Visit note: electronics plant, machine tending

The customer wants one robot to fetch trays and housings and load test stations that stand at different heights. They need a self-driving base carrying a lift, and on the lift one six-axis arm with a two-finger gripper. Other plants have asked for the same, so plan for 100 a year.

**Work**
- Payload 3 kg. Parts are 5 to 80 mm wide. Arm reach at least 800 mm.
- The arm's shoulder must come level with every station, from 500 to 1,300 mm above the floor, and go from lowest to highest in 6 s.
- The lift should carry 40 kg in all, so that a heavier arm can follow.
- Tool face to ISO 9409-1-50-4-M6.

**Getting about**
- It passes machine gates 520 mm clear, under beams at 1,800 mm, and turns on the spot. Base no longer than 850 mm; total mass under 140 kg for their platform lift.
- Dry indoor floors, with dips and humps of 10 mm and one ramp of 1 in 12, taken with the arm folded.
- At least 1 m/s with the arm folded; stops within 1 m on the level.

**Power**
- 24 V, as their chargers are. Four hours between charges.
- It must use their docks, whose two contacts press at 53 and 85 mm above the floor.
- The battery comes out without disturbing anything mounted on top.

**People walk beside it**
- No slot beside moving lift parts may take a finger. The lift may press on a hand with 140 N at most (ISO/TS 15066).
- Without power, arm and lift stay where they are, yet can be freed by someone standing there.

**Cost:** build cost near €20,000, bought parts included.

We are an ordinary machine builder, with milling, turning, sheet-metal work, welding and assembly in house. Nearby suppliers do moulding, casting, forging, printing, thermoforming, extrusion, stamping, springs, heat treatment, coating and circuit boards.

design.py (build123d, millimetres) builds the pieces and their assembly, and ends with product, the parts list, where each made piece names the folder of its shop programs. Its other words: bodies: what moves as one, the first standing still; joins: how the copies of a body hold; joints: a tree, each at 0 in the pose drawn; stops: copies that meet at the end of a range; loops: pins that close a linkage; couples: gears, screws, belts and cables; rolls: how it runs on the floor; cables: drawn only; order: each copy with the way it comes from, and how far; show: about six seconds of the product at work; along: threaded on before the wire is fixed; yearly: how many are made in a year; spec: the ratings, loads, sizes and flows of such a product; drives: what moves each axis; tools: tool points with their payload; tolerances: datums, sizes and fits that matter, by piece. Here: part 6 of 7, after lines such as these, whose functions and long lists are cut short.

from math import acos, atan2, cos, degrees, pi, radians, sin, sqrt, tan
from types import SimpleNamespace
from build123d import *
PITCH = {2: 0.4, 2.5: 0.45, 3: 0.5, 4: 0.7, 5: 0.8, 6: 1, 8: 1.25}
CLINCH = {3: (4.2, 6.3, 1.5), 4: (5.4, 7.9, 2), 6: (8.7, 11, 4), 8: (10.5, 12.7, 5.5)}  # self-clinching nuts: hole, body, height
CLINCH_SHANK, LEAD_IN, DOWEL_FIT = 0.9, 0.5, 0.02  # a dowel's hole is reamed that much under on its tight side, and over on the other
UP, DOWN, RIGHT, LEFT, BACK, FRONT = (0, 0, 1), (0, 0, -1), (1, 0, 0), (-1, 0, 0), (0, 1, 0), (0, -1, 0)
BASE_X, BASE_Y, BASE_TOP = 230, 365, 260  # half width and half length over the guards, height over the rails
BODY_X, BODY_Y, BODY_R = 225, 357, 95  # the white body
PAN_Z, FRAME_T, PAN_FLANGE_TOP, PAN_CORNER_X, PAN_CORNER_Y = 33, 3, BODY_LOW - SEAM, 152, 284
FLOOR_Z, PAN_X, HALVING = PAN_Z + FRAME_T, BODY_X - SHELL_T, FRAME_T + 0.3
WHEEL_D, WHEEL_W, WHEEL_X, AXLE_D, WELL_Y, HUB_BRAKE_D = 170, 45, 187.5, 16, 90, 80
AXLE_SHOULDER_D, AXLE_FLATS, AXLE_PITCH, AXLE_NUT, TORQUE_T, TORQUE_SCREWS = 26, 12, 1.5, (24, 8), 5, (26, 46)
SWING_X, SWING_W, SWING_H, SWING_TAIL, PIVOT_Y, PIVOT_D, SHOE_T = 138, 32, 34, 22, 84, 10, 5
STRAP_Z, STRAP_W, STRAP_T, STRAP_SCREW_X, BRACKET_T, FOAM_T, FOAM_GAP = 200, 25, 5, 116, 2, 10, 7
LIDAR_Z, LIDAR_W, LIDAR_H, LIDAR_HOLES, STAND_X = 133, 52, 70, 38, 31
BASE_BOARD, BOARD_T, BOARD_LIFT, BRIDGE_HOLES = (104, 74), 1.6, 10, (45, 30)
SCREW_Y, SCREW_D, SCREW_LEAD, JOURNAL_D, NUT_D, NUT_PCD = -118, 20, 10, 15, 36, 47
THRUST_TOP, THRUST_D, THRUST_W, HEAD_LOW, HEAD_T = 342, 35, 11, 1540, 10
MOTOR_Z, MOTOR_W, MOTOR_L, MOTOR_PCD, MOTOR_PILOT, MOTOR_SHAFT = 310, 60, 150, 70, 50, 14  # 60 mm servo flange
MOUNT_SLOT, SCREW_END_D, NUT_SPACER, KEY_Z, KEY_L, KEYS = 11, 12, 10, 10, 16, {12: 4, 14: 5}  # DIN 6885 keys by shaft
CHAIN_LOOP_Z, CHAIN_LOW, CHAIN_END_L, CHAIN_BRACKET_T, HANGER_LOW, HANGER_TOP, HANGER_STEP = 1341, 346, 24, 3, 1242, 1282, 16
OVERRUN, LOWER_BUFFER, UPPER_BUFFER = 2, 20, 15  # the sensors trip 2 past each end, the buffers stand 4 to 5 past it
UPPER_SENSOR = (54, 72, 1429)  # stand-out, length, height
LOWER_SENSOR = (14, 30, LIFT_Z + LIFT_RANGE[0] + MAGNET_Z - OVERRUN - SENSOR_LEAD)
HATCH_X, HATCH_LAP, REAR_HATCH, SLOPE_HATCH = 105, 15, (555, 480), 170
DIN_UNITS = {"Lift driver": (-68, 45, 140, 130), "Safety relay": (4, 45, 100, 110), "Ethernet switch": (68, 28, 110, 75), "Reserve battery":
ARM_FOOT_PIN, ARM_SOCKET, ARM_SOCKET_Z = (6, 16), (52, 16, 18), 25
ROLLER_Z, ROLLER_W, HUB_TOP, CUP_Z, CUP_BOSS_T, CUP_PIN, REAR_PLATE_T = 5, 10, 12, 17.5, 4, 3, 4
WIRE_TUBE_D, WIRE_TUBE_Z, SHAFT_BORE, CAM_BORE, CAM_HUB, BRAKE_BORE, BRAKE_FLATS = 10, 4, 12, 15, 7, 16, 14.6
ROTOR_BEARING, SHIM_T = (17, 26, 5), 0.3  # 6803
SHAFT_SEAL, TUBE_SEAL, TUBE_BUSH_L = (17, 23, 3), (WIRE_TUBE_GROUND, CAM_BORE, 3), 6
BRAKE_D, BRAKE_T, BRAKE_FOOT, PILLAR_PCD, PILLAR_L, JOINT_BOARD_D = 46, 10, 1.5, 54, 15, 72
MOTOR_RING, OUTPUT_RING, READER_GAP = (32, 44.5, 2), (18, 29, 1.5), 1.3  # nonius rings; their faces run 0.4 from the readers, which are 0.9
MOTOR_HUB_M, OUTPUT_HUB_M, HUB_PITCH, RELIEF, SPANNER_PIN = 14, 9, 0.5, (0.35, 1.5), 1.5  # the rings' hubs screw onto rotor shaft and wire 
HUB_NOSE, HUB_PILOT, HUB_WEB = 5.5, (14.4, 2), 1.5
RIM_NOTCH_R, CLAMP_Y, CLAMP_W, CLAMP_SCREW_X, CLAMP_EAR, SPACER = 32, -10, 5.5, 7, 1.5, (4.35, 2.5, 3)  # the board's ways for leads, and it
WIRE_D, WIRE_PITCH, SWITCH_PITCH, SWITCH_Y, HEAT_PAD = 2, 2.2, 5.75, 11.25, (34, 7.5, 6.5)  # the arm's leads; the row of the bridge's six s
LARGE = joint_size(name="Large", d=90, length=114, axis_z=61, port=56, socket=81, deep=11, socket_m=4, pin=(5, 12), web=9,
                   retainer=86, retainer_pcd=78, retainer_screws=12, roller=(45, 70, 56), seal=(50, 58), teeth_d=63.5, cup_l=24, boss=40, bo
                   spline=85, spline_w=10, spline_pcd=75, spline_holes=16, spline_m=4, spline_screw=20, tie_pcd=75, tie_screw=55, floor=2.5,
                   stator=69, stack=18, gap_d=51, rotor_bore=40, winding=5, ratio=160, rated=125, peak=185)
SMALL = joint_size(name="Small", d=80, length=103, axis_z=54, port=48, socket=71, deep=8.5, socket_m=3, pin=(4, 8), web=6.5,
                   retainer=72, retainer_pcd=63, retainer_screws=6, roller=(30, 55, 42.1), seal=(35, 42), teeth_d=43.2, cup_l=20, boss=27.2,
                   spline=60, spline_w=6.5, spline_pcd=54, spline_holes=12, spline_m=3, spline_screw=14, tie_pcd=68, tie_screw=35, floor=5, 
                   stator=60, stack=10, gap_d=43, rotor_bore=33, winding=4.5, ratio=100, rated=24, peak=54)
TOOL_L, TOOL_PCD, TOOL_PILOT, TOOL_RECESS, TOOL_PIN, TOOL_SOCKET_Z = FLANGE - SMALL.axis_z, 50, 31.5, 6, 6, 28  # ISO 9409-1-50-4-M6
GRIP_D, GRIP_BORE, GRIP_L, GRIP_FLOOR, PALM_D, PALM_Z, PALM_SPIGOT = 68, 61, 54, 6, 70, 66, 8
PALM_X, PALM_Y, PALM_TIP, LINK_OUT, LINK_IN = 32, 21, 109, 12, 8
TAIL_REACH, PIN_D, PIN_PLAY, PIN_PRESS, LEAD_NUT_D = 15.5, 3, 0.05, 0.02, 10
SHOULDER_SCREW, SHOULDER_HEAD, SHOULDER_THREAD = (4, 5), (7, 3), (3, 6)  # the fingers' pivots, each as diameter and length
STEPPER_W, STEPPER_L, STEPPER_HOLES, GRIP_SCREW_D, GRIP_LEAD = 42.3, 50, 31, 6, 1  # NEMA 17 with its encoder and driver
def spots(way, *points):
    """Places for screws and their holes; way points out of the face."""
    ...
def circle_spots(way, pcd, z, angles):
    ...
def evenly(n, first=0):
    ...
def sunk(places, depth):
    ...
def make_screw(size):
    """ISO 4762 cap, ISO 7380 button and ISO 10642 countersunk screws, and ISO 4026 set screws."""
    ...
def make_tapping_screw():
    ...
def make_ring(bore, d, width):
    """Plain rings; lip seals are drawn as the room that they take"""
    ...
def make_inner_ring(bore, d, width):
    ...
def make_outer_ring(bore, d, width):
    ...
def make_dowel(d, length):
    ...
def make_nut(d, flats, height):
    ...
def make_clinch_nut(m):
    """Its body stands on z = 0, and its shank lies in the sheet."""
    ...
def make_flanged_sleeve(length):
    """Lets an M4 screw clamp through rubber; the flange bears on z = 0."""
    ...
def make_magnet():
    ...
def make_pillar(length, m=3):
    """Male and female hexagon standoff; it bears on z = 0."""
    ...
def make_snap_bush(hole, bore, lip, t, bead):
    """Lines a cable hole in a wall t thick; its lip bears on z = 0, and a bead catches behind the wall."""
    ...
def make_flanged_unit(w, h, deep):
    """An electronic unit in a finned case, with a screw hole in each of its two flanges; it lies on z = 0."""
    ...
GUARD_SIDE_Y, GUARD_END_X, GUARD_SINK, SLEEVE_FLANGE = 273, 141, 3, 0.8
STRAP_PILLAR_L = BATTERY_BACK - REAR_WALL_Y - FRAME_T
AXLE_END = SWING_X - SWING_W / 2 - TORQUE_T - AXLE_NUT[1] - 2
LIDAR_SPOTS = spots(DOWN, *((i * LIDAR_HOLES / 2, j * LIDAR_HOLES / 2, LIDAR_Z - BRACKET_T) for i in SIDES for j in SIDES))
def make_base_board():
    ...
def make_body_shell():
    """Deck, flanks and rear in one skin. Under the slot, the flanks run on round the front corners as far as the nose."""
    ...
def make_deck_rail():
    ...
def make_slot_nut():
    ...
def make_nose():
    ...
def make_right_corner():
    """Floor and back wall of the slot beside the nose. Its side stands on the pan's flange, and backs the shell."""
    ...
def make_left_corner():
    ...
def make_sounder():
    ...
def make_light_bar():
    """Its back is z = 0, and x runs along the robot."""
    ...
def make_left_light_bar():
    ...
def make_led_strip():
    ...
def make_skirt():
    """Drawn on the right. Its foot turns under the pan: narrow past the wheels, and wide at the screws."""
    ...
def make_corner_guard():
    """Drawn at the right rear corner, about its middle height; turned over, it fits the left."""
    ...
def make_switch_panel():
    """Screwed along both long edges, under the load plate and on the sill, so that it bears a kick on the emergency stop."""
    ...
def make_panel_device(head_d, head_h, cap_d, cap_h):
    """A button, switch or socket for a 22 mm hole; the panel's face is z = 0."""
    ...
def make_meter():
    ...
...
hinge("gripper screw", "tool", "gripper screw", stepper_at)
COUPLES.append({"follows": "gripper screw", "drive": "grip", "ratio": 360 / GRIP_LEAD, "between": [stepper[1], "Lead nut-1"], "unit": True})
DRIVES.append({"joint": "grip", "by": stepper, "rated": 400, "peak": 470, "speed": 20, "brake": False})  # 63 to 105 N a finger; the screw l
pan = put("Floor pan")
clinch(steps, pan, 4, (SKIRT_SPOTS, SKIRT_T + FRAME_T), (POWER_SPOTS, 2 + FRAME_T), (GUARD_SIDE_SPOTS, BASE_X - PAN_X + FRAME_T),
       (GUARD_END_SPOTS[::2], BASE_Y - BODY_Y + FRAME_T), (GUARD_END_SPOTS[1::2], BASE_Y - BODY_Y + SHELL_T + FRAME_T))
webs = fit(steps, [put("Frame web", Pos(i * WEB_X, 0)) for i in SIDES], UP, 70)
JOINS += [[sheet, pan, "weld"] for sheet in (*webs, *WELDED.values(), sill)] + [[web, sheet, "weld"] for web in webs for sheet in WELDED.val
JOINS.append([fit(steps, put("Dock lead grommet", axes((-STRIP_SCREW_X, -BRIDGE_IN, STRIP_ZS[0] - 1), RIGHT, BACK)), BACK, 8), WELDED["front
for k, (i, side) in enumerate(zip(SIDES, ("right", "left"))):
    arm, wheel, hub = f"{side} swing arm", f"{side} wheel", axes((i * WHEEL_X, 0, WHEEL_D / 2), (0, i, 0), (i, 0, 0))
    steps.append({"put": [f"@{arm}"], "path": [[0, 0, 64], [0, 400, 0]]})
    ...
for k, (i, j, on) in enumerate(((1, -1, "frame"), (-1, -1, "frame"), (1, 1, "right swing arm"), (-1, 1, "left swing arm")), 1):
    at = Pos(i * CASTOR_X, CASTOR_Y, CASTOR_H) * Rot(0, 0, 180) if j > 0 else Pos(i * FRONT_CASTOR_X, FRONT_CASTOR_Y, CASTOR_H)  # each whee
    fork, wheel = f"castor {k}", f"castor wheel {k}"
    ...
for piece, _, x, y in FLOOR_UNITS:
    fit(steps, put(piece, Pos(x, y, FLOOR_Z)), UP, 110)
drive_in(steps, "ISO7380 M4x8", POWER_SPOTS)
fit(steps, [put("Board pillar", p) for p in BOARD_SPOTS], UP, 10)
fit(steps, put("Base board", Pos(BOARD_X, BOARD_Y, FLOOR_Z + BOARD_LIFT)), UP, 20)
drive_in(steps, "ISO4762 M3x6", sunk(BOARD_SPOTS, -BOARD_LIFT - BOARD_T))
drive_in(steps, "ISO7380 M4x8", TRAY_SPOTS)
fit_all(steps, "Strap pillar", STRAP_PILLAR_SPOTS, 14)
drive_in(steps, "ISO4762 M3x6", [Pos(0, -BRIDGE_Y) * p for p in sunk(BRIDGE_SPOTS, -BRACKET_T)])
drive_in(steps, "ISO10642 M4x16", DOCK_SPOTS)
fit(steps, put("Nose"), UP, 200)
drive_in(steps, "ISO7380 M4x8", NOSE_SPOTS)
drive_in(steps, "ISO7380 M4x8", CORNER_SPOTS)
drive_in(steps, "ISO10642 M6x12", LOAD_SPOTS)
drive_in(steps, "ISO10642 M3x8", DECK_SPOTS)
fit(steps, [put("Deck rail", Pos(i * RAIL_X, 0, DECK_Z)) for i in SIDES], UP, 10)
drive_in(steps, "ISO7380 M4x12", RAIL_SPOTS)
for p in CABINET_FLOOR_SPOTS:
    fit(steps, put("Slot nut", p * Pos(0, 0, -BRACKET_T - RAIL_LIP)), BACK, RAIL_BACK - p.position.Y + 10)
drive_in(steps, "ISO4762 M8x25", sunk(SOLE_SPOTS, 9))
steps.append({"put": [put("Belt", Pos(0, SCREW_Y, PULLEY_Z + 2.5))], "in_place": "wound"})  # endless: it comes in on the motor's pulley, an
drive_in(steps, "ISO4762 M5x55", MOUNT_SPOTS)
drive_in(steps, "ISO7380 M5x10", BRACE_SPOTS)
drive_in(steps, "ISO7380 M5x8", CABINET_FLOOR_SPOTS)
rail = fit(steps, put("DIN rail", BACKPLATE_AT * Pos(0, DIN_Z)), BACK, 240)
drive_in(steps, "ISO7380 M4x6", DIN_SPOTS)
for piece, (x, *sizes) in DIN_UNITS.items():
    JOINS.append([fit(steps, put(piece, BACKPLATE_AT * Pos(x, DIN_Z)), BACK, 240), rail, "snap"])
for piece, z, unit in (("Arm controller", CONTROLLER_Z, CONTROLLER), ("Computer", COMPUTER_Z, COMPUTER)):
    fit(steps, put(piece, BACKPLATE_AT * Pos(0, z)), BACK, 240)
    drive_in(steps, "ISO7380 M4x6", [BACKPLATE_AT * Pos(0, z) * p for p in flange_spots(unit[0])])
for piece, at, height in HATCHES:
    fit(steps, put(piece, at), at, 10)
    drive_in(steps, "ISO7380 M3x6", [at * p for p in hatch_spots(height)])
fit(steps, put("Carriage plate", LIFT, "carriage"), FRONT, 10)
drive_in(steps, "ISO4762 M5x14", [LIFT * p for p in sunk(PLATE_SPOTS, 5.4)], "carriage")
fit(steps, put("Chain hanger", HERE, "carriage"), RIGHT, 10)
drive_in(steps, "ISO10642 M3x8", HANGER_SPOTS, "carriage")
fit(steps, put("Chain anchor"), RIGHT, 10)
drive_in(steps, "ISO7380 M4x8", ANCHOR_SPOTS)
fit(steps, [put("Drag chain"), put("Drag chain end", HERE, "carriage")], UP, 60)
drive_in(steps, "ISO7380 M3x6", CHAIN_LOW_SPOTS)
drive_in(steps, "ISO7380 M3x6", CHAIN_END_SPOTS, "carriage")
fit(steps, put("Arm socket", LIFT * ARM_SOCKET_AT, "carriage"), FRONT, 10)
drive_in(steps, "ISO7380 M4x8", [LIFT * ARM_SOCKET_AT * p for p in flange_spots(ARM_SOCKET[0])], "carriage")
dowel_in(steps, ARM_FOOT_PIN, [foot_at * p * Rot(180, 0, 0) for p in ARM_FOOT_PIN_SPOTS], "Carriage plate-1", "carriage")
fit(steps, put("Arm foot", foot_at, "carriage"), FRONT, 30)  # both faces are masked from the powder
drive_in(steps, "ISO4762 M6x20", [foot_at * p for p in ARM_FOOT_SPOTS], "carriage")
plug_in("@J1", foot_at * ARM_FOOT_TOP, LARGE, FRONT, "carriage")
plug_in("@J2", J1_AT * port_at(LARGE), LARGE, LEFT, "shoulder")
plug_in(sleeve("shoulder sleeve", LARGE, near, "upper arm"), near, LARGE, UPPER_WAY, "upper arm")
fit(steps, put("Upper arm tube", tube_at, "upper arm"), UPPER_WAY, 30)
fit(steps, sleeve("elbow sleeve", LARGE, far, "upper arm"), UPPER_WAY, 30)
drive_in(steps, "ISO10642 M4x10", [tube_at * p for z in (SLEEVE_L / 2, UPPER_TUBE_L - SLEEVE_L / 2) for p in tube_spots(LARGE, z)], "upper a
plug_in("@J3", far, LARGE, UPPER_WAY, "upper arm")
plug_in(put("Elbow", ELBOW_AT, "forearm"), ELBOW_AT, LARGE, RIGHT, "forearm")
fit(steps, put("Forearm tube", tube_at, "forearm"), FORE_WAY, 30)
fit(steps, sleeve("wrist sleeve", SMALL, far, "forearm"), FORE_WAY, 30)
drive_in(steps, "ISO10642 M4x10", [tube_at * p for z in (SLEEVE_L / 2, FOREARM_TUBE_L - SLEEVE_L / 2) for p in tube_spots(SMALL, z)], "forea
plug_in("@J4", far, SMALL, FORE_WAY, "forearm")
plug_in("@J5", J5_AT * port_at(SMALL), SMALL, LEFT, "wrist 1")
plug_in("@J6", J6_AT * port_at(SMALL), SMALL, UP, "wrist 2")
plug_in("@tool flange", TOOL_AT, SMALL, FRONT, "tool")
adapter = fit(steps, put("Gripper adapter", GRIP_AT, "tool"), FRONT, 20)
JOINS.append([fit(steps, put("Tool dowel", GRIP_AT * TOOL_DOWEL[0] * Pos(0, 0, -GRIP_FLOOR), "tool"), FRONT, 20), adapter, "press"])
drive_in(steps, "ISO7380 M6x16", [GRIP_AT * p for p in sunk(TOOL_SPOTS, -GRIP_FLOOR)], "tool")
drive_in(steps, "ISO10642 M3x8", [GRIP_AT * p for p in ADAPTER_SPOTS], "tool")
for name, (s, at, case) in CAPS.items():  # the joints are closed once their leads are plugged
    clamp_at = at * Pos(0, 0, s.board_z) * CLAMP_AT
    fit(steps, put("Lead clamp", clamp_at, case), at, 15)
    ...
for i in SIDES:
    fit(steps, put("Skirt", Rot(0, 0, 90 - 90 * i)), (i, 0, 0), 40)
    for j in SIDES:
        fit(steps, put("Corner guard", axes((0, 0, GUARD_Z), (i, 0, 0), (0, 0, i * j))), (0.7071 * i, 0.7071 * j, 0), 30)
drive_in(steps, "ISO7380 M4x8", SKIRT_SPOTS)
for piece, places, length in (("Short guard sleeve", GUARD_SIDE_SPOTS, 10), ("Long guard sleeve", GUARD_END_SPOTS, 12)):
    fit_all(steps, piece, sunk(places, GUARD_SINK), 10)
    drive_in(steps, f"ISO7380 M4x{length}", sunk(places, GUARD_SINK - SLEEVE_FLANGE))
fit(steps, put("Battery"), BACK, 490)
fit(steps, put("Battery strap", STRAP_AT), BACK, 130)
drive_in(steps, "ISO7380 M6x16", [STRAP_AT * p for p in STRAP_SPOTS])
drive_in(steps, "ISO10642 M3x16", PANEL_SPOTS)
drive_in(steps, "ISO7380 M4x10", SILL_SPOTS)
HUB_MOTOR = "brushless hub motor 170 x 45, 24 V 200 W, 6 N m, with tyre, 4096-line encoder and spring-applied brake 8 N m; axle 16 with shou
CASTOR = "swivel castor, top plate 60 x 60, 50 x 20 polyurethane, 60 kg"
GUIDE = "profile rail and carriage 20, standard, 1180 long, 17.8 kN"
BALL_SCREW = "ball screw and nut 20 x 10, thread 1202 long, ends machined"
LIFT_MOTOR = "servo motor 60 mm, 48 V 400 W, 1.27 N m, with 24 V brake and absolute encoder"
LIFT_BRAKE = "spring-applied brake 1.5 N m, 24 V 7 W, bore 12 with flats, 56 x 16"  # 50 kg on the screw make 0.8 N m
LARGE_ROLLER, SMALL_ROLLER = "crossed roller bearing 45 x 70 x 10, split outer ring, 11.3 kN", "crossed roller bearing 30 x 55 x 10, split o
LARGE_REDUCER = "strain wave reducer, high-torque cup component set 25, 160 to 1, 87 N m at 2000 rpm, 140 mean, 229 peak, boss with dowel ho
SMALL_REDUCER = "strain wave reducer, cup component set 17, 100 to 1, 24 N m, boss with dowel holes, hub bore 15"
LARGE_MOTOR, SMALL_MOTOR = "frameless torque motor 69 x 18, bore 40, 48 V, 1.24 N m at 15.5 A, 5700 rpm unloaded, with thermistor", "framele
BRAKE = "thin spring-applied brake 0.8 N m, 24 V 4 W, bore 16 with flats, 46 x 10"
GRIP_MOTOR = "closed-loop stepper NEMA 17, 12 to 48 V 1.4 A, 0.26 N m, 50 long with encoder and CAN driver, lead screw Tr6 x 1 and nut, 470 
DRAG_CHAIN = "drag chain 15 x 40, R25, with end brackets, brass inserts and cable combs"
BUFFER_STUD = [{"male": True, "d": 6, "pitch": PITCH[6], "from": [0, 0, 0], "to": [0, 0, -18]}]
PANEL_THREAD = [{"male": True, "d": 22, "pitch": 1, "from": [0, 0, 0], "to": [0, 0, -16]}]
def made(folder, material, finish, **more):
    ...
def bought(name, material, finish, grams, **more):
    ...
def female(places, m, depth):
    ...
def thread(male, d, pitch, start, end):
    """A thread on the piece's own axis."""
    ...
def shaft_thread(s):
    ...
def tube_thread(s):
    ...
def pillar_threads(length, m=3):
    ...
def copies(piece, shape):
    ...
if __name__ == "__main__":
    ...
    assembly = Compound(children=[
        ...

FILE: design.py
        *copies("Board pillar", make_pillar(BOARD_LIFT)),  # Board pillar
        *copies("Base board", make_base_board()),  # Base board
        *copies("Body shell", make_body_shell()),  # Body shell
        *copies("Deck rail", make_deck_rail()),  # Deck rail
        *copies("Slot nut", make_slot_nut()),  # Slot nut
        *copies("Nose", make_nose()),  # Nose
        *copies("Right corner shell", make_right_corner()),  # Right corner shell
        *copies("Left corner shell", make_left_corner()),  # Left corner shell
        *copies("Sounder", make_sounder()),  # Sounder
        *copies("Tapping screw", make_tapping_screw()),  # Tapping screw
        *copies("Light bar", make_light_bar()),  # Light bar
        *copies("Left light bar", make_left_light_bar()),  # Left light bar
        *copies("LED strip", make_led_strip()),  # LED strip
        *copies("Skirt", make_skirt()),  # Skirt
        *copies("Corner guard", make_corner_guard()),  # Corner guard
        *copies("Switch panel", make_switch_panel()),  # Switch panel
        *copies("Charging socket", make_panel_device(28, 4, 24, 10)),  # Charging socket
        *copies("Power button", make_panel_device(26, 2, 18, 2)),  # Power button
        *copies("Emergency stop", make_panel_device(24, 12, 32, 13)),  # Emergency stop
        *copies("Main switch", make_panel_device(28, 4, 14, 16)),  # Main switch
        *copies("Wheel release", make_panel_device(28, 4, 14, 16)),  # Wheel release
        *copies("Stop button", make_panel_device(27, 8, 23, 9)),  # Stop button
        *copies("Start button", make_panel_device(27, 8, 23, 7)),  # Start button
        *copies("Arm release", make_panel_device(27, 8, 10, 12)),  # Arm release
        *copies("Panel nut", make_nut(22, 26, 4)),  # Panel nut
        *copies("Meter", make_meter()),  # Meter
        *copies("Antenna", make_antenna()),  # Antenna
        *copies("Antenna nut", make_nut(6, 9, 2)),  # Antenna nut
        *copies("Column", make_column()),  # Column
        *copies("Front cover", make_front_cover()),  # Front cover
        *copies("Slot strip", make_slot_strip()),  # Slot strip
        *copies("Guide rail", make_guide_rail()),  # Guide rail
        *copies("Guide block", make_guide_block()),  # Guide block
        *copies("Ball screw", make_ball_screw()),  # Ball screw
        *copies("Ball nut", make_ball_nut()),  # Ball nut
        *copies("Lock nut", make_lock_nut()),  # Lock nut
        *copies("Nut spacer", make_ring(JOURNAL_D + 0.1, 21, NUT_SPACER)),  # Nut spacer
        *copies("Screw key", make_key(SCREW_END_D)),  # Screw key
        *copies("Motor key", make_key(MOTOR_SHAFT)),  # Motor key
        *copies("Lift brake", make_lift_brake()),  # Lift brake
        *copies("Lift brake disc", make_lift_brake_disc()),  # Lift brake disc
        *copies("Thrust bearing outer ring", make_outer_ring(JOURNAL_D, THRUST_D, THRUST_W)),  # Thrust bearing outer ring
        *copies("Floating bearing outer ring", make_outer_ring(JOURNAL_D, 32, 9)),  # Floating bearing outer ring
        *copies("Rotor bearing outer ring", make_outer_ring(*ROTOR_BEARING)),  # Rotor bearing outer ring
        *copies("Thrust bearing inner ring", make_inner_ring(JOURNAL_D, THRUST_D, THRUST_W)),  # Thrust bearing inner ring
        *copies("Floating bearing inner ring", make_inner_ring(JOURNAL_D, 32, 9)),  # Floating bearing inner ring
        *copies("Rotor bearing inner ring", make_inner_ring(*ROTOR_BEARING)),  # Rotor bearing inner ring
        *copies("Slide", make_slide()),  # Slide
        *copies("Carriage plate", make_carriage_plate()),  # Carriage plate
        *copies("Sole plate", make_sole_plate()),  # Sole plate
        *copies("Column foot", make_column_foot()),  # Column foot
        *copies("Foot cover", make_foot_cover()),  # Foot cover
        *copies("Thrust ring", make_thrust_ring()),  # Thrust ring
        *copies("Motor mount", make_motor_mount()),  # Motor mount
        *copies("Top plate", make_top_plate()),  # Top plate
        *copies("Column cap", make_column_cap()),  # Column cap
        *copies("Screw pulley", make_pulley(SCREW_END_D, False)),  # Screw pulley
        *copies("Motor pulley", make_pulley(MOTOR_SHAFT, True)),  # Motor pulley
        *copies("Belt", make_belt()),  # Belt
        *copies("Lift motor case", make_servo_case()),  # Lift motor case
        *copies("Lift motor rotor", make_servo_rotor()),  # Lift motor rotor
        *copies("Lower buffer", make_buffer(LOWER_BUFFER)),  # Lower buffer
        *copies("Upper buffer", make_buffer(UPPER_BUFFER)),  # Upper buffer
        *copies("Sensor magnet", make_magnet()),  # Sensor magnet
        *copies("Upper limit sensor", make_limit_sensor(UPPER_SENSOR)),  # Upper limit sensor
        *copies("Lower limit sensor", make_limit_sensor(LOWER_SENSOR)),  # Lower limit sensor
        *copies("Drag chain", make_drag_chain()),  # Drag chain
        *copies("Drag chain end", make_chain_end()),  # Drag chain end
        *copies("Chain anchor", make_chain_anchor()),  # Chain anchor
        *copies("Chain hanger", make_chain_hanger()),  # Chain hanger
        *copies("Cabinet wrap", make_cabinet_wrap()),  # Cabinet wrap
        *copies("Cabinet back", make_cabinet_back()),  # Cabinet back
        *copies("Cabinet floor", make_cabinet_floor()),  # Cabinet floor
        *copies("Back plate", make_back_plate()),  # Back plate
        *copies("Rear hatch", make_hatch(REAR_HATCH[1])),  # Rear hatch
        *copies("Slope hatch", make_hatch(SLOPE_HATCH)),  # Slope hatch
        *copies("DIN rail", make_din_rail()),  # DIN rail
        *copies("Lift driver", make_din_unit(*DIN_UNITS["Lift driver"][1:])),  # Lift driver
        *copies("Safety relay", make_din_unit(*DIN_UNITS["Safety relay"][1:])),  # Safety relay
        *copies("Ethernet switch", make_din_unit(*DIN_UNITS["Ethernet switch"][1:])),  # Ethernet switch
        *copies("Reserve battery", make_din_unit(*DIN_UNITS["Reserve battery"][1:])),  # Reserve battery
        *copies("Arm controller", make_flanged_unit(*CONTROLLER)),  # Arm controller
        *copies("Computer", make_flanged_unit(*COMPUTER)),  # Computer
        *copies("Dock lead grommet", make_snap_bush(14, 10, 17, FRAME_T, 0.8)),  # Dock lead grommet
        *copies("Motor lead grommet", make_snap_bush(LEAD_HOLE, 4.8, 6.9, REAR_PLATE_T, 0.5)),  # Motor lead grommet
        *copies("Grommet", make_grommet(16, 10)),  # Grommet
        *copies("Large housing", make_joint_housing(LARGE)),  # Large housing
        *copies("Large output flange", make_output_flange(LARGE)),  # Large output flange
        *copies("Large retainer", make_bearing_retainer(LARGE)),  # Large retainer
        *copies("Large clamp disc", make_clamp_disc(LARGE)),  # Large clamp disc
        *copies("Large front plate", make_front_plate(LARGE)),  # Large front plate
        *copies("Large rotor shaft", make_rotor_shaft(LARGE)),  # Large rotor shaft
        *copies("Large rear plate", make_rear_plate(LARGE)),  # Large rear plate
        *copies("Large wire tube", make_wire_tube(LARGE)),  # Large wire tube
        *copies("Large gasket", make_cap_gasket(LARGE)),  # Large gasket
        *copies("Large cap", make_joint_cap(LARGE)),  # Large cap
        *copies("Large cap ring", make_cap_ring(LARGE)),  # Large cap ring
        *copies("Large sleeve", make_tube_sleeve(LARGE)),  # Large sleeve
        *copies("Large output bearing outer ring", make_roller_outer(LARGE)),  # Large output bearing outer ring
        *copies("Large output bearing inner ring", make_roller_inner(LARGE)),  # Large output bearing inner ring
        *copies("Large lip seal", make_ring(*LARGE.seal, 4)),  # Large lip seal
        *copies("Large ring shim", make_ring(LARGE.roller[0] + 0.1, LARGE.seal[0], SHIM_T)),  # Large ring shim
        *copies("Large cap pillar", make_pillar(LARGE.end - LARGE.brake_z, 2)),  # Large cap pillar
        *copies("Large circular spline", make_circular_spline(LARGE)),  # Large circular spline
        *copies("Large flexspline", make_flexspline(LARGE)),  # Large flexspline
        *copies("Large wave generator", make_wave_generator(LARGE)),  # Large wave generator
        *copies("Large stator", make_stator(LARGE)),  # Large stator
        *copies("Large windings", make_windings(LARGE)),  # Large windings
        *copies("Large rotor", make_rotor(LARGE)),  # Large rotor
        *copies("Small housing", make_joint_housing(SMALL)),  # Small housing
        *copies("Small output flange", make_output_flange(SMALL)),  # Small output flange
        *copies("Small retainer", make_bearing_retainer(SMALL)),  # Small retainer
        *copies("Small clamp disc", make_clamp_disc(SMALL)),  # Small clamp disc
        *copies("Small front plate", make_front_plate(SMALL)),  # Small front plate
        *copies("Small rotor shaft", make_rotor_shaft(SMALL)),  # Small rotor shaft
        *copies("Small rear plate", make_rear_plate(SMALL)),  # Small rear plate
        *copies("Small wire tube", make_wire_tube(SMALL)),  # Small wire tube
        *copies("Small gasket", make_cap_gasket(SMALL)),  # Small gasket
        *copies("Small cap", make_joint_cap(SMALL)),  # Small cap
        *copies("Small cap ring", make_cap_ring(SMALL)),  # Small cap ring
        *copies("Small sleeve", make_tube_sleeve(SMALL)),  # Small sleeve
        *copies("Small output bearing outer ring", make_roller_outer(SMALL)),  # Small output bearing outer ring
        *copies("Small output bearing inner ring", make_roller_inner(SMALL)),  # Small output bearing inner ring
        *copies("Small lip seal", make_ring(*SMALL.seal, 4)),  # Small lip seal
        *copies("Small ring shim", make_ring(SMALL.roller[0] + 0.1, SMALL.seal[0], SHIM_T)),  # Small ring shim
        *copies("Small cap pillar", make_pillar(SMALL.end - SMALL.brake_z, 2)),  # Small cap pillar
        *copies("Small circular spline", make_circular_spline(SMALL)),  # Small circular spline
        *copies("Small flexspline", make_flexspline(SMALL)),  # Small flexspline
        *copies("Small wave generator", make_wave_generator(SMALL)),  # Small wave generator
        *copies("Small stator", make_stator(SMALL)),  # Small stator
        *copies("Small windings", make_windings(SMALL)),  # Small windings
        *copies("Small rotor", make_rotor(SMALL)),  # Small rotor
        *copies("Brake", make_brake_body()),  # Brake
        *copies("Brake disc", make_brake_disc()),  # Brake disc
        *copies("Bearing shim", make_ring(ROTOR_BEARING[0] + 0.1, 20, SHIM_T)),  # Bearing shim
        *copies("Shaft seal", make_ring(*SHAFT_SEAL)),  # Shaft seal
        *copies("Tube seal", make_ring(*TUBE_SEAL)),  # Tube seal
        *copies("Tube bush", make_ring(WIRE_TUBE_D + 0.06, SHAFT_BORE + 0.03, TUBE_BUSH_L)),  # Tube bush
        *copies("Wire bush", make_wire_bush()),  # Wire bush
        *copies("Joint pillar", make_pillar(PILLAR_L)),  # Joint pillar
        *copies("Motor ring hub", make_motor_ring_hub()),  # Motor ring hub
        *copies("Output ring hub", make_output_ring_hub()),  # Output ring hub

        *copies("Motor encoder ring", make_ring(*MOTOR_RING)),  # Motor encoder ring
        *copies("Output encoder ring", make_ring(*OUTPUT_RING)),  # Output encoder ring
        *copies("Joint board", make_joint_board()),  # Joint board
        *copies("Clamp spacer", make_clamp_spacer()),  # Clamp spacer
        *copies("Clamp pad", make_pad(8, CLAMP_W - 0.5, WIRE_D)),  # Clamp pad
        *copies("Lead clamp", make_lead_clamp()),  # Lead clamp
        *copies("Heat pad", make_pad(*HEAT_PAD)),  # Heat pad
        *copies("Arm foot", make_arm_foot()),  # Arm foot
        *copies("Arm socket", make_flanged_unit(*ARM_SOCKET)),  # Arm socket
        *copies("Upper arm tube", make_arm_tube(LARGE, UPPER_TUBE_L)),  # Upper arm tube
        *copies("Forearm tube", make_arm_tube(SMALL, FOREARM_TUBE_L)),  # Forearm tube
        *copies("Elbow", make_elbow()),  # Elbow
        *copies("Tool flange", make_tool_flange()),  # Tool flange
        *copies("Tool board", make_tool_board()),  # Tool board
        *copies("Tool socket", make_tool_socket()),  # Tool socket
        *copies("Tool dowel", make_dowel(TOOL_PIN, 2 * GRIP_FLOOR)),  # Tool dowel
        *copies("Gripper adapter", make_gripper_adapter()),  # Gripper adapter
        *copies("Gripper body", make_gripper_body()),  # Gripper body
        *copies("Palm", make_palm()),  # Palm
        *copies("Knuckle", make_knuckle()),  # Knuckle
        *copies("Inner link", make_inner_link()),  # Inner link
        *copies("Finger", make_finger()),  # Finger
        *copies("Finger pad", make_finger_pad()),  # Finger pad
        *copies("Crosshead", make_crosshead()),  # Crosshead
        *copies("Link pin", make_dowel(PIN_D, 2 * LINK_OUT)),  # Link pin
        *copies("Shoulder screw", make_shoulder_screw()),  # Shoulder screw
        *copies("Palm pin", make_dowel(PIN_D, 40)),  # Palm pin
        *copies("Gripper motor", make_stepper_case()),  # Gripper motor
        *copies("Gripper lead screw", make_stepper_screw()),  # Gripper lead screw
        *copies("Lead nut", make_lead_nut()),  # Lead nut
        *copies("Clinch nut M3", make_clinch_nut(3)),  # Clinch nut M3
        *copies("Clinch nut M4", make_clinch_nut(4)),  # Clinch nut M4
        *copies("Clinch nut M6", make_clinch_nut(6)),  # Clinch nut M6
        *copies("Clinch nut M8", make_clinch_nut(8)),  # Clinch nut M8
        *copies("Short guard sleeve", make_flanged_sleeve(BASE_X - PAN_X - GUARD_SINK)),  # Short guard sleeve
        *copies("Long guard sleeve", make_flanged_sleeve(BASE_Y - BODY_Y - GUARD_SINK)),  # Long guard sleeve
        *copies("Dowel 3x16", make_dowel(3, 16)),  # Dowel 3x16
        *copies("Dowel 4x8", make_dowel(4, 8)),  # Dowel 4x8
        *copies("Dowel 5x12", make_dowel(5, 12)),  # Dowel 5x12
        *copies("Dowel 5x16", make_dowel(5, 16)),  # Dowel 5x16
        *copies("Dowel 6x16", make_dowel(6, 16)),  # Dowel 6x16
        *copies("Screw ISO4026 M5x6", make_screw("ISO4026 M5x6")),  # Screw ISO4026 M5x6
        *copies("Screw ISO4762 M2x5", make_screw("ISO4762 M2x5")),  # Screw ISO4762 M2x5
        *copies("Screw ISO4762 M2x8", make_screw("ISO4762 M2x8")),  # Screw ISO4762 M2x8
        *copies("Screw ISO4762 M2.5x10", make_screw("ISO4762 M2.5x10")),  # Screw ISO4762 M2.5x10
        *copies("Screw ISO4762 M3x6", make_screw("ISO4762 M3x6")),  # Screw ISO4762 M3x6
        *copies("Screw ISO4762 M3x10", make_screw("ISO4762 M3x10")),  # Screw ISO4762 M3x10
        *copies("Screw ISO4762 M3x12", make_screw("ISO4762 M3x12")),  # Screw ISO4762 M3x12
        *copies("Screw ISO4762 M3x14", make_screw("ISO4762 M3x14")),  # Screw ISO4762 M3x14
        *copies("Screw ISO4762 M3x25", make_screw("ISO4762 M3x25")),  # Screw ISO4762 M3x25
        *copies("Screw ISO4762 M3x35", make_screw("ISO4762 M3x35")),  # Screw ISO4762 M3x35
        *copies("Screw ISO4762 M4x20", make_screw("ISO4762 M4x20")),  # Screw ISO4762 M4x20
        *copies("Screw ISO4762 M4x55", make_screw("ISO4762 M4x55")),  # Screw ISO4762 M4x55
        *copies("Screw ISO4762 M5x14", make_screw("ISO4762 M5x14")),  # Screw ISO4762 M5x14
        *copies("Screw ISO4762 M5x16", make_screw("ISO4762 M5x16")),  # Screw ISO4762 M5x16
        *copies("Screw ISO4762 M5x20", make_screw("ISO4762 M5x20")),  # Screw ISO4762 M5x20
        *copies("Screw ISO4762 M5x55", make_screw("ISO4762 M5x55")),  # Screw ISO4762 M5x55
        *copies("Screw ISO4762 M6x20", make_screw("ISO4762 M6x20")),  # Screw ISO4762 M6x20
        *copies("Screw ISO4762 M6x45", make_screw("ISO4762 M6x45")),  # Screw ISO4762 M6x45
        *copies("Screw ISO4762 M8x25", make_screw("ISO4762 M8x25")),  # Screw ISO4762 M8x25
        *copies("Screw ISO7380 M3x6", make_screw("ISO7380 M3x6")),  # Screw ISO7380 M3x6
        *copies("Screw ISO7380 M3x8", make_screw("ISO7380 M3x8")),  # Screw ISO7380 M3x8
        *copies("Screw ISO7380 M4x6", make_screw("ISO7380 M4x6")),  # Screw ISO7380 M4x6
        *copies("Screw ISO7380 M4x8", make_screw("ISO7380 M4x8")),  # Screw ISO7380 M4x8
        *copies("Screw ISO7380 M4x10", make_screw("ISO7380 M4x10")),  # Screw ISO7380 M4x10
        *copies("Screw ISO7380 M4x12", make_screw("ISO7380 M4x12")),  # Screw ISO7380 M4x12
        *copies("Screw ISO7380 M5x8", make_screw("ISO7380 M5x8")),  # Screw ISO7380 M5x8
        *copies("Screw ISO7380 M5x10", make_screw("ISO7380 M5x10")),  # Screw ISO7380 M5x10
        *copies("Screw ISO7380 M6x10", make_screw("ISO7380 M6x10")),  # Screw ISO7380 M6x10
        *copies("Screw ISO7380 M6x16", make_screw("ISO7380 M6x16")),  # Screw ISO7380 M6x16
        *copies("Screw ISO7380 M6x25", make_screw("ISO7380 M6x25")),  # Screw ISO7380 M6x25
        *copies("Screw ISO10642 M3x8", make_screw("ISO10642 M3x8")),  # Screw ISO10642 M3x8
        *copies("Screw ISO10642 M3x10", make_screw("ISO10642 M3x10")),  # Screw ISO10642 M3x10
        *copies("Screw ISO10642 M3x12", make_screw("ISO10642 M3x12")),  # Screw ISO10642 M3x12
        *copies("Screw ISO10642 M3x16", make_screw("ISO10642 M3x16")),  # Screw ISO10642 M3x16
        *copies("Screw ISO10642 M4x10", make_screw("ISO10642 M4x10")),  # Screw ISO10642 M4x10
        *copies("Screw ISO10642 M4x12", make_screw("ISO10642 M4x12")),  # Screw ISO10642 M4x12
        *copies("Screw ISO10642 M4x16", make_screw("ISO10642 M4x16")),  # Screw ISO10642 M4x16
        *copies("Screw ISO10642 M6x12", make_screw("ISO10642 M6x12")),  # Screw ISO10642 M6x12
        *copies("Screw ISO10642 M6x16", make_screw("ISO10642 M6x16")),  # Screw ISO10642 M6x16
    ])

product = {
    "name": "Mobile manipulator with lift column and six-axis arm",
    "yearly": 100,
    "pieces": {
        "Floor pan": made("floor_pan", "mild steel S235", "black paint"),
        "Bulkhead": made("bulkhead", "mild steel S235", "black paint"),
        "Frame web": made("frame_web", "mild steel S235", "black paint"),
        "Castor bridge": made("castor_bridge", "mild steel S235", "black paint"),
        "Rear sill": made("rear_sill", "mild steel S235", "black paint"),
        "Load plate": made("load_plate", "mild steel S235", "black paint"),
        "Swing arm": made("swing_arm", "aluminium 6061-T6", "aluminium"),
        "Torque plate": made("torque_plate", "mild steel S235", "zinc steel"),
        "Pivot block": made("pivot_block", "aluminium 6061-T6", "aluminium"),
        "Pivot bush": bought("composite flanged bush 10 x 12 x 12", "bronze", "bronze", 4),
        "Pivot pin": {"bought": "ISO2338 10x50"},
        "Castor shoe": made("castor_shoe", "mild steel S235", "black paint"),
        "Stop post": made("stop_post", "free-cutting steel 11SMnPb30", "zinc steel"),
        "Stop cap": made("stop_cap", "free-cutting steel 11SMnPb30", "zinc steel"),
        "Hub motor stator": bought(HUB_MOTOR, "steel", "steel", 2200, threads=thread(True, AXLE_D, AXLE_PITCH, AXLE_END - WHEEL_X, SWING_X - SWING_W / 2 - WHEEL_X)),
        "Hub motor rotor": bought(HUB_MOTOR, "aluminium", "black paint", 1300),
        "Tyre": bought(HUB_MOTOR, "polyurethane", "black rubber", 400),
        "Axle nut": bought("thin self-locking nut M16 x 1.5", "steel", "zinc steel", 18, threads=thread(False, AXLE_D, AXLE_PITCH, 0, AXLE_NUT[1])),
        "Castor plate": bought(CASTOR, "steel", "zinc steel", 86),
        "Castor fork": bought(CASTOR, "steel", "zinc steel", 93),
        "Castor wheel": bought(CASTOR, "polyurethane", "black plastic", 40),
        "Battery": bought("LiFePO4 battery pack 24 V 40 Ah, 365 x 190 x 103, with 100 A protection board and its on-off input, thermistor and 100 A fuse", "lithium cells in a sheet case", "#27435f plastic", 9000),
        "Battery tray": made("battery_tray", "mild steel S235", "black paint"),
        "Battery strap": made("battery_strap", "mild steel S235", "black paint"),
        "Strap pillar": bought("hexagon standoff M6 x 135, male and female", "steel", "zinc steel", 90, threads=pillar_threads(STRAP_PILLAR_L, 6)),
        "Battery foam": bought("self-adhesive foam tape 20 x 10", "foam", "black rubber", 4),
        "Lidar stand": made("lidar_stand", "mild steel S235", "black paint"),
        "Lidar": bought("2D lidar 270 deg, 25 m, 9 to 28 V 2 W", "aluminium", "black plastic", 200, threads=female([Pos(0, 0, BRACKET_T - LIDAR_Z) * p for p in LIDAR_SPOTS], 3, 6)),
        "Dock block": made("dock_block", "acetal (POM)", "black plastic"),
        "Contact strip": made("contact_strip", "brass C260", "brass"),
        "Wheel driver": bought("two-channel hub motor driver 24 V 2 x 15 A, 30 A peak, CAN, with two-channel wired stop input, two brake outputs and their release input", "aluminium", "black paint", 420),
        "Contactor": bought("DC contactor 24 V coil, 100 A, with mirror contact", "PBT", "black plastic", 330),
        "Precharge": bought("precharge relay 24 V with 4.7 ohm 25 W resistor", "aluminium", "aluminium", 90),
        "Converter": bought("potted DC-DC step-up converter, 18 to 32 V in, 48 V 25 A out, 96% efficient, finned case 170 x 120 x 60", "aluminium", "aluminium", 1900),
        "Fuse block": bought("fuse block 32 V 150 A, eight ways and minus bar", "PBT", "black plastic", 180),
        "Branch fuses": bought("fuse holder 32 V 150 A with cover, four ways: bolt-down fuses 70 A and 50 A, and two of 10 A", "PBT", "black plastic", 150),
        "Board pillar": bought("hexagon standoff M3 x 10, male and female", "brass", "brass", 2, threads=pillar_threads(BOARD_LIFT)),
        "Base board": made("base_board", "FR4", "green"),
        "Body shell": made("body_shell", "ABS", "white plastic"),
        "Deck rail": made("deck_rail", "aluminium 6063-T6", "aluminium"),
        "Slot nut": bought("slot nut M5 for an 8 mm slot, flat", "steel", "zinc steel", 8, threads=female([Pos(0, 0, 2.5)], 5, 6)),
        "Nose": made("nose", "aluminium 5052-H32", "white paint"),
        "Right corner shell": made("right_corner_shell", "PA12", "white paint"),
        "Left corner shell": made("left_corner_shell", "PA12", "white paint"),
        "Sounder": bought("loudspeaker 44 mm, 8 ohm 2 W", "ABS", "black plastic", 25),
        "Tapping screw": {"bought": "TAPPING 2.9x9.5"},
        "Light bar": made("light_bar", "acrylic", "#20e8f0 plastic"),
        "Left light bar": made("left_light_bar", "acrylic", "#20e8f0 plastic"),
        "LED strip": bought("self-adhesive LED strip 12 V 3 W, 8 wide", "polyimide", "white plastic", 8),
        "Skirt": made("skirt", "steel DC01", "#2a2b2d paint"),
        "Corner guard": made("corner_guard", "rubber EPDM", "black rubber"),
        "Switch panel": made("switch_panel", "aluminium 5052-H32", "light grey paint"),
        "Charging socket": bought("charging socket 22 mm, keyed, 30 V 15 A", "PA6", "black plastic", 35, threads=PANEL_THREAD),
        "Power button": bought("push button 22 mm, 24 V 5 A", "steel", "stainless steel", 30, threads=PANEL_THREAD),
        "Emergency stop": bought("emergency stop button 22 mm, two break contacts, 24 V 6 A", "PA6", "#c0281e plastic", 45, threads=PANEL_THREAD),
        "Main switch": bought("key switch 22 mm, 32 V 5 A", "PA6", "black plastic", 60, threads=PANEL_THREAD),
        "Wheel release": bought("key switch 22 mm, one make and two break contacts, 32 V 5 A", "PA6", "black plastic", 60, threads=PANEL_THREAD),
        "Stop button": bought("red stop button 22 mm, two break contacts, 24 V 6 A", "PA6", "#7d2a2a plastic", 35, threads=PANEL_THREAD),
        "Start button": bought("green push button 22 mm, 24 V 6 A", "PA6", "#20c030 plastic", 35, threads=PANEL_THREAD),
        "Arm release": bought("selector switch 22 mm, spring return to the middle, two make contacts each way, 24 V 6 A", "PA6", "black plastic", 40, threads=PANEL_THREAD),
        "Panel nut": bought("panel nut M22 x 1", "PA6", "black plastic", 3, threads=[{"male": False, "d": 22, "pitch": 1, "from": [0, 0, 0], "to": [0, 0, 4]}]),
        "Meter": bought("snap-in voltage and current meter 24 V", "ABS", "black plastic", 30),
        "Antenna": bought("right-angle bulkhead antenna 2.4 GHz", "ABS", "black plastic", 14, threads=[{"male": True, "d": 6, "pitch": 0.75, "from": [0, 0, 0], "to": [0, 0, -8]}]),
        "Antenna nut": bought("panel nut M6 x 0.75", "brass", "brass", 0.7, threads=[{"male": False, "d": 6, "pitch": 0.75, "from": [0, 0, 0], "to": [0, 0, 2]}]),
        "Column": made("column", "aluminium 6063-T6", "#8f9194 paint", inside="black paint"),
        "Front cover": made("front_cover", "aluminium 6063-T6", "aluminium"),
        "Slot strip": made("slot_strip", "PVC", "black plastic"),
        "Guide rail": bought(GUIDE, "bearing steel", "blackened steel", 2600),
        "Guide block": bought(GUIDE, "bearing steel", "blackened steel", 300, threads=female(GUIDE_BLOCK_SPOTS, 5, 7)),
        "Ball screw": bought(BALL_SCREW, "bearing steel", "bright steel", 2850, threads=[{"male": True, "d": JOURNAL_D, "pitch": 1, "from": [0, 0, -30], "to": [0, 0, -40]}]),
        "Ball nut": bought(BALL_SCREW, "bearing steel", "grey steel", 380),
        "Lock nut": bought("self-locking bearing nut M15 x 1", "steel", "blackened steel", 14, threads=[{"male": False, "d": JOURNAL_D, "pitch": 1, "from": [0, 0, 0], "to": [0, 0, -7]}]),
        "Nut spacer": bought("ground spacer sleeve 15 x 21 x 10", "steel", "blackened steel", 13),
        "Screw key": bought("parallel key DIN 6885 A 4 x 4 x 16", "steel", "bright steel", 1.9),
        "Motor key": bought("parallel key DIN 6885 A 5 x 5 x 16", "steel", "bright steel", 2.9),
        "Lift brake": bought(LIFT_BRAKE, "steel", "blackened steel", 220),
        "Lift brake disc": bought(LIFT_BRAKE, "friction lining on steel", "#6b5a45 plastic", 18),
        "Thrust bearing outer ring": bought("angular contact ball bearing 7202, 15 x 35 x 11", "bearing steel", "bright steel", 32),
        "Floating bearing outer ring": {"bought": "BEARING 6002"},
        "Rotor bearing outer ring": {"bought": "BEARING 6803"},
        "Thrust bearing inner ring": bought("angular contact ball bearing 7202, 15 x 35 x 11", "bearing steel", "bright steel", 14),
        "Floating bearing inner ring": {"bought": "BEARING 6002"},
        "Rotor bearing inner ring": {"bought": "BEARING 6803"},
        "Slide": made("slide", "aluminium 6061-T6", "aluminium"),
        "Carriage plate": made("carriage_plate", "aluminium 6061-T6", "#dcdde0 paint"),
        "Sole plate": made("sole_plate", "aluminium 6061-T6", "black paint"),
        "Column foot": made("column_foot", "aluminium 6061-T6", "white paint"),
        "Foot cover": made("foot_cover", "aluminium 5052-H32", "white paint"),
        "Thrust ring": made("thrust_ring", "aluminium 6061-T6", "aluminium"),
        "Motor mount": made("motor_mount", "aluminium 6061-T6", "aluminium"),
        "Top plate": made("top_plate", "aluminium 6061-T6", "black anodised"),
        "Column cap": made("column_cap", "PA12", "black plastic"),
        "Screw pulley": bought("timing pulley HTD 5M, 24 teeth, 15 mm belt, no flanges, bore 12 with keyway", "aluminium", "aluminium", 54, threads=female(spots(BACK, (0, 13.5, PULLEY_SCREW_Z)), 5, 5.7)),
        "Motor pulley": bought("timing pulley HTD 5M, 24 teeth, 15 mm belt, flanged, bore 14 with keyway", "aluminium", "aluminium", 58, threads=female(spots(BACK, (0, 13.5, PULLEY_SCREW_Z)), 5, 4.3)),
        "Belt": bought("timing belt HTD 5M, 15 wide, endless, 350 long", "rubber", "black rubber", 18, flexible=True),
        "Lift motor case": bought(LIFT_MOTOR, "aluminium", "black paint", 1400),
        "Lift motor rotor": bought(LIFT_MOTOR, "steel", "bright steel", 450),
        "Lower buffer": bought("rubber buffer 20 x 20, stud M6 x 18", "rubber", "black rubber", 16, threads=BUFFER_STUD),
        "Upper buffer": bought("rubber buffer 20 x 15, stud M6 x 18", "rubber", "black rubber", 11, threads=BUFFER_STUD),
        "Sensor magnet": {"bought": "MAGNET 6x3"},
        "Upper limit sensor": bought("magnetic limit sensor 24 V, 15 mm range, with junction box", "PBT", "#55575a plastic", 70),
        "Lower limit sensor": bought("magnetic limit sensor 24 V, 15 mm range", "PBT", "#55575a plastic", 20),
        "Drag chain": bought(DRAG_CHAIN, "PA6", "black plastic", 620, threads=female(sunk(CHAIN_LOW_SPOTS, CHAIN_BRACKET_T), 3, 4)),
        "Drag chain end": bought(DRAG_CHAIN, "PA6", "black plastic", 11, threads=female(sunk(CHAIN_END_SPOTS, CHAIN_BRACKET_T), 3, 4)),
        "Chain anchor": made("chain_anchor", "aluminium 5052-H32", "black paint"),
        "Chain hanger": made("chain_hanger", "aluminium 5052-H32", "white paint"),
        "Cabinet wrap": made("cabinet_wrap", "steel DC01", "#e4e4e6 paint"),
        "Cabinet back": made("cabinet_back", "steel DC01", "#e4e4e6 paint"),
        "Cabinet floor": made("cabinet_floor", "steel DC01", "#e4e4e6 paint"),
        "Back plate": made("back_plate", "steel DC01", "#e4e4e6 paint"),
        "Rear hatch": made("rear_hatch", "steel DC01", "#e4e4e6 paint"),
        "Slope hatch": made("slope_hatch", "steel DC01", "#e4e4e6 paint"),
        "DIN rail": bought("DIN rail 35 x 7.5, 192 long", "steel", "zinc steel", 65),
        "Lift driver": bought("servo driver 48 V 15 A, 35 A peak, with safely limited speed and torque, its own 24 V supply input for logic, sensors and two 24 V brake outputs, release input and braking resistor, for DIN rail", "PC", "black paint", 650),
        "Safety relay": bought("two-channel safety relay 24 V with feedback loop, instant and delayed contacts, 60 V 6 A, for DIN rail", "PC", "#e8c020 plastic", 320),
        "Ethernet switch": bought("Ethernet switch, five ports, 24 V 3 W, for DIN rail", "PC", "#27435f plastic", 220),
        "Reserve battery": bought("reserve battery 24 V 3 A, 20 Wh, with charger, start input and an output that can't feed back into its supply, for DIN rail", "PC", "black paint", 400),
        "Arm controller": bought("arm controller 48 V 15 A, with bus master, safely limited speed and reach, brake chopper, and fuses for the arm's supply (15 A) and its 24 V hold line (3 A), which it passes on only with 48 V present or from its release input", "aluminium", "aluminium", 1300),
        "Computer": bought("fanless computer 24 V 40 W with Wi-Fi and remote-control receiver", "aluminium", "black paint", 1200),
        "Dock lead grommet": bought("nylon snap-in grommet for a 14 mm hole", "PA6", "black plastic", 0.5),
        "Motor lead grommet": bought("nylon snap-in grommet for a 6.2 mm hole", "PA6", "black plastic", 0.1),
        "Grommet": bought("grommet for a 16 mm hole", "rubber", "black rubber", 1),
        "Large housing": made("large_housing", "aluminium A356", "white paint"),
        "Large output flange": made("large_output_flange", "aluminium 7075-T6", "aluminium"),
        "Large retainer": made("large_retainer", "aluminium 6061-T6", "aluminium"),
        "Large clamp disc": made("large_clamp_disc", "steel C45", "steel"),
        "Large front plate": made("large_front_plate", "aluminium 6061-T6", "aluminium"),
        "Large rotor shaft": made("large_rotor_shaft", "alloy steel 42CrMo4", "steel", threads=shaft_thread(LARGE)),
        "Large rear plate": made("large_rear_plate", "aluminium 6061-T6", "aluminium"),
        "Large wire tube": made("large_wire_tube", "alloy steel 42CrMo4", "ground steel", threads=tube_thread(LARGE)),
        "Large gasket": made("large_gasket", "silicone", "light grey rubber"),
        "Large cap": made("large_cap", "aluminium 6061-T6", "#d8d9dc paint"),
        "Large cap ring": made("large_cap_ring", "aluminium 6061-T6", "#e8602c paint"),
        "Large sleeve": made("large_sleeve", "aluminium 6061-T6", "aluminium"),
        "Large output bearing outer ring": bought(LARGE_ROLLER, "bearing steel", "ground steel", 100),
        "Large output bearing inner ring": bought(LARGE_ROLLER, "bearing steel", "ground steel", 72),
        "Large lip seal": bought("lip seal 50 x 58 x 4", "rubber NBR", "black rubber", 3),
        "Large ring shim": bought("shim ring 45 x 50, 0.1 to 0.5 thick", "steel", "bright steel", 0.9),
        "Large cap pillar": bought("hexagon standoff M2 x 22, male and female", "brass", "brass", 1.3, threads=pillar_threads(LARGE.end - LARGE.brake_z, 2)),
        "Large circular spline": bought(LARGE_REDUCER, "alloy steel", "grey steel", 185),
        "Large flexspline": bought(LARGE_REDUCER, "alloy steel", "bright steel", 75),
        "Large wave generator": bought(LARGE_REDUCER, "alloy steel", "bright steel", 170),
        "Large stator": bought(LARGE_MOTOR, "laminated silicon steel", "steel", 195),
        "Large windings": bought(LARGE_MOTOR, "copper, potted", "copper", 85),
        "Large rotor": bought(LARGE_MOTOR, "steel ring with neodymium magnets", "nickel", 110),
        "Small housing": made("small_housing", "aluminium A356", "white paint"),
        "Small output flange": made("small_output_flange", "aluminium 7075-T6", "aluminium"),
        "Small retainer": made("small_retainer", "aluminium 6061-T6", "aluminium"),
        "Small clamp disc": made("small_clamp_disc", "steel C45", "steel"),
        "Small front plate": made("small_front_plate", "aluminium 6061-T6", "aluminium"),
        "Small rotor shaft": made("small_rotor_shaft", "alloy steel 42CrMo4", "steel", threads=shaft_thread(SMALL)),
        "Small rear plate": made("small_rear_plate", "aluminium 6061-T6", "aluminium"),
        "Small wire tube": made("small_wire_tube", "alloy steel 42CrMo4", "ground steel", threads=tube_thread(SMALL)),
        "Small gasket": made("small_gasket", "silicone", "light grey rubber"),
        "Small cap": made("small_cap", "aluminium 6061-T6", "#d8d9dc paint"),
        "Small cap ring": made("small_cap_ring", "aluminium 6061-T6", "#e8602c paint"),
        "Small sleeve": made("small_sleeve", "aluminium 6061-T6", "aluminium"),
        "Small output bearing outer ring": bought(SMALL_ROLLER, "bearing steel", "ground steel", 71),
        "Small output bearing inner ring": bought(SMALL_ROLLER, "bearing steel", "ground steel", 49),
        "Small lip seal": bought("lip seal 35 x 42 x 4", "rubber NBR", "black rubber", 3),
        "Small ring shim": bought("shim ring 30 x 35, 0.1 to 0.5 thick", "steel", "bright steel", 0.6),
        "Small cap pillar": bought("hexagon standoff M2 x 25, male and female", "brass", "brass", 1.5, threads=pillar_threads(SMALL.end - SMALL.brake_z, 2)),
        "Small circular spline": bought(SMALL_REDUCER, "alloy steel", "grey steel", 75),
        "Small flexspline": bought(SMALL_REDUCER, "alloy steel", "bright steel", 30),
        "Small wave generator": bought(SMALL_REDUCER, "alloy steel", "bright steel", 60),
        "Small stator": bought(SMALL_MOTOR, "laminated silicon steel", "steel", 68),
        "Small windings": bought(SMALL_MOTOR, "copper, potted", "copper", 70),
        "Small rotor": bought(SMALL_MOTOR, "steel ring with neodymium magnets", "nickel", 54),
        "Brake": bought(BRAKE, "steel", "blackened steel", 85),
        "Brake disc": bought(BRAKE, "friction lining on steel", "#6b5a45 plastic", 8),
        "Bearing shim": bought("shim ring 17 x 20, 0.1 to 0.5 thick", "steel", "bright steel", 0.2),
        "Shaft seal": bought("lip seal 17 x 23 x 3", "rubber FKM", "black rubber", 1),
        "Tube seal": bought("lip seal 10 x 15 x 3", "rubber FKM", "black rubber", 0.5),
        "Tube bush": bought("composite bush 10 x 12 x 6", "bronze", "bronze", 1.5),
        "Wire bush": bought("nylon cable bush 7 x 12 x 12", "PA6", "black plastic", 1),
        "Joint pillar": bought("hexagon standoff M3 x 15, male and female", "brass", "brass", 3, threads=pillar_threads(PILLAR_L)),
        "Motor ring hub": made("motor_ring_hub", "free-cutting steel 11SMnPb30", "zinc steel", threads=thread(False, MOTOR_HUB_M, HUB_PITCH, HUB_THREAD_Z, HUB_WEB)),
        "Output ring hub": made("output_ring_hub", "free-cutting steel 11SMnPb30", "zinc steel", threads=thread(False, OUTPUT_HUB_M, HUB_PITCH, 0, ENCODER_FACE)),
        "Motor encoder ring": bought("absolute magnetic nonius ring 44.5 x 32 x 2 on a steel back, 32 and 31 pole pairs, 2 mm poles", "steel", "dark grey", 9),
        "Output encoder ring": bought("absolute magnetic nonius ring 29 x 18 x 1.5 on a steel back, 32 and 31 pole pairs, 1.28 mm poles", "steel", "dark grey", 3.5),
        "Joint board": made("joint_board", "FR4", "green"),
        "Clamp spacer": bought("solder-in spacer M2 x 2.5, with a peg for a 3 mm hole", "steel", "tin", 0.25, threads=female([Pos(0, 0, SPACER[1])], 2, SPACER[1] + BOARD_T - 0.2)),
        "Clamp pad": bought("self-adhesive silicone pad 8 x 5 x 2", "silicone", "black rubber", 0.1),
        "Lead clamp": made("lead_clamp", "PA12", "black plastic"),
        "Heat pad": bought("soft self-adhesive thermal gap pad 34 x 7.5 x 6.5, 6 W/m K, insulating", "silicone", "light grey rubber", 5),
        "Arm foot": made("arm_foot", "aluminium 6061-T6", "white paint"),
        "Arm socket": bought("keyed flange connector with its plug, 60 V, two poles 20 A and three poles 3 A", "PA6", "black plastic", 14),
        "Upper arm tube": made("upper_arm_tube", "aluminium 6061-T6", "white paint"),
        "Forearm tube": made("forearm_tube", "aluminium 6061-T6", "white paint"),
        "Elbow": made("elbow", "aluminium A356", "white paint"),
        "Tool flange": made("tool_flange", "aluminium 6061-T6", "aluminium"),
        "Tool board": made("tool_board", "FR4", "green"),
        "Tool socket": bought("panel socket M8, five poles, keyed, 60 V 2 A, with leads", "brass", "black plastic", 6, threads=[{"male": True, "d": 8, "pitch": 1.25, "from": [0, 0, 0], "to": [0, 0, -10]}]),
        "Tool dowel": {"bought": "ISO2338 6x12"},
        "Gripper adapter": made("gripper_adapter", "aluminium 6061-T6", "#9a9ca0 anodised"),
        "Gripper body": made("gripper_body", "aluminium 6061-T6", "#9a9ca0 anodised"),
        "Palm": made("palm", "aluminium 6061-T6", "#e4e4e6 paint"),
        "Knuckle": made("knuckle", "aluminium 7075-T6", "black anodised"),
        "Inner link": made("inner_link", "aluminium 7075-T6", "black anodised"),
        "Finger": made("finger", "aluminium 7075-T6", "black anodised"),
        "Finger pad": made("finger_pad", "rubber NBR", "black rubber"),
        "Crosshead": made("crosshead", "aluminium 7075-T6", "black anodised"),
        "Link pin": {"bought": "ISO2338 3x24"},
        "Shoulder screw": bought("socket shoulder screw, shoulder 4 x 5, M3 x 6, head 7 x 3", "steel", "blackened steel", 1.6, threads=thread(True, SHOULDER_THREAD[0], PITCH[SHOULDER_THREAD[0]], 0, -SHOULDER_THREAD[1])),
        "Palm pin": {"bought": "ISO2338 3x40"},
        "Gripper motor": bought(GRIP_MOTOR, "steel", "black paint", 230, threads=female(circle_spots(UP, STEPPER_HOLES * sqrt(2), 0, evenly(4)), 3, 4.5)),
        "Gripper lead screw": bought(GRIP_MOTOR, "steel", "bright steel", 40),
        "Lead nut": bought(GRIP_MOTOR, "brass", "brass", 4),
        "Clinch nut M3": {"bought": "CLINCH M3"},
        "Clinch nut M4": {"bought": "CLINCH M4"},
        "Clinch nut M6": {"bought": "CLINCH M6"},
        "Clinch nut M8": bought("self-clinching nut M8 for a 10.5 mm hole", "steel", "zinc steel", 3.5, threads=female([Pos(0, 0, CLINCH[8][2])], 8, CLINCH[8][2] + CLINCH_SHANK)),
        "Short guard sleeve": bought("flanged spacer sleeve M4 x 3.5", "steel", "zinc steel", 0.7),
        "Long guard sleeve": bought("flanged spacer sleeve M4 x 5", "steel", "zinc steel", 0.8),

        **{name: {"bought": name.replace("Dowel", "ISO2338")} for name in PLACES if name.startswith("Dowel")},
        **{name: {"bought": name.removeprefix("Screw ")} for name in PLACES if name.startswith("Screw ISO")},
    },
    "bodies": BODIES, "joins": JOINS, "joints": JOINTS, "couples": COUPLES, "loops": LOOPS, "stops": STOPS, "drives": DRIVES, "order": ORDER,
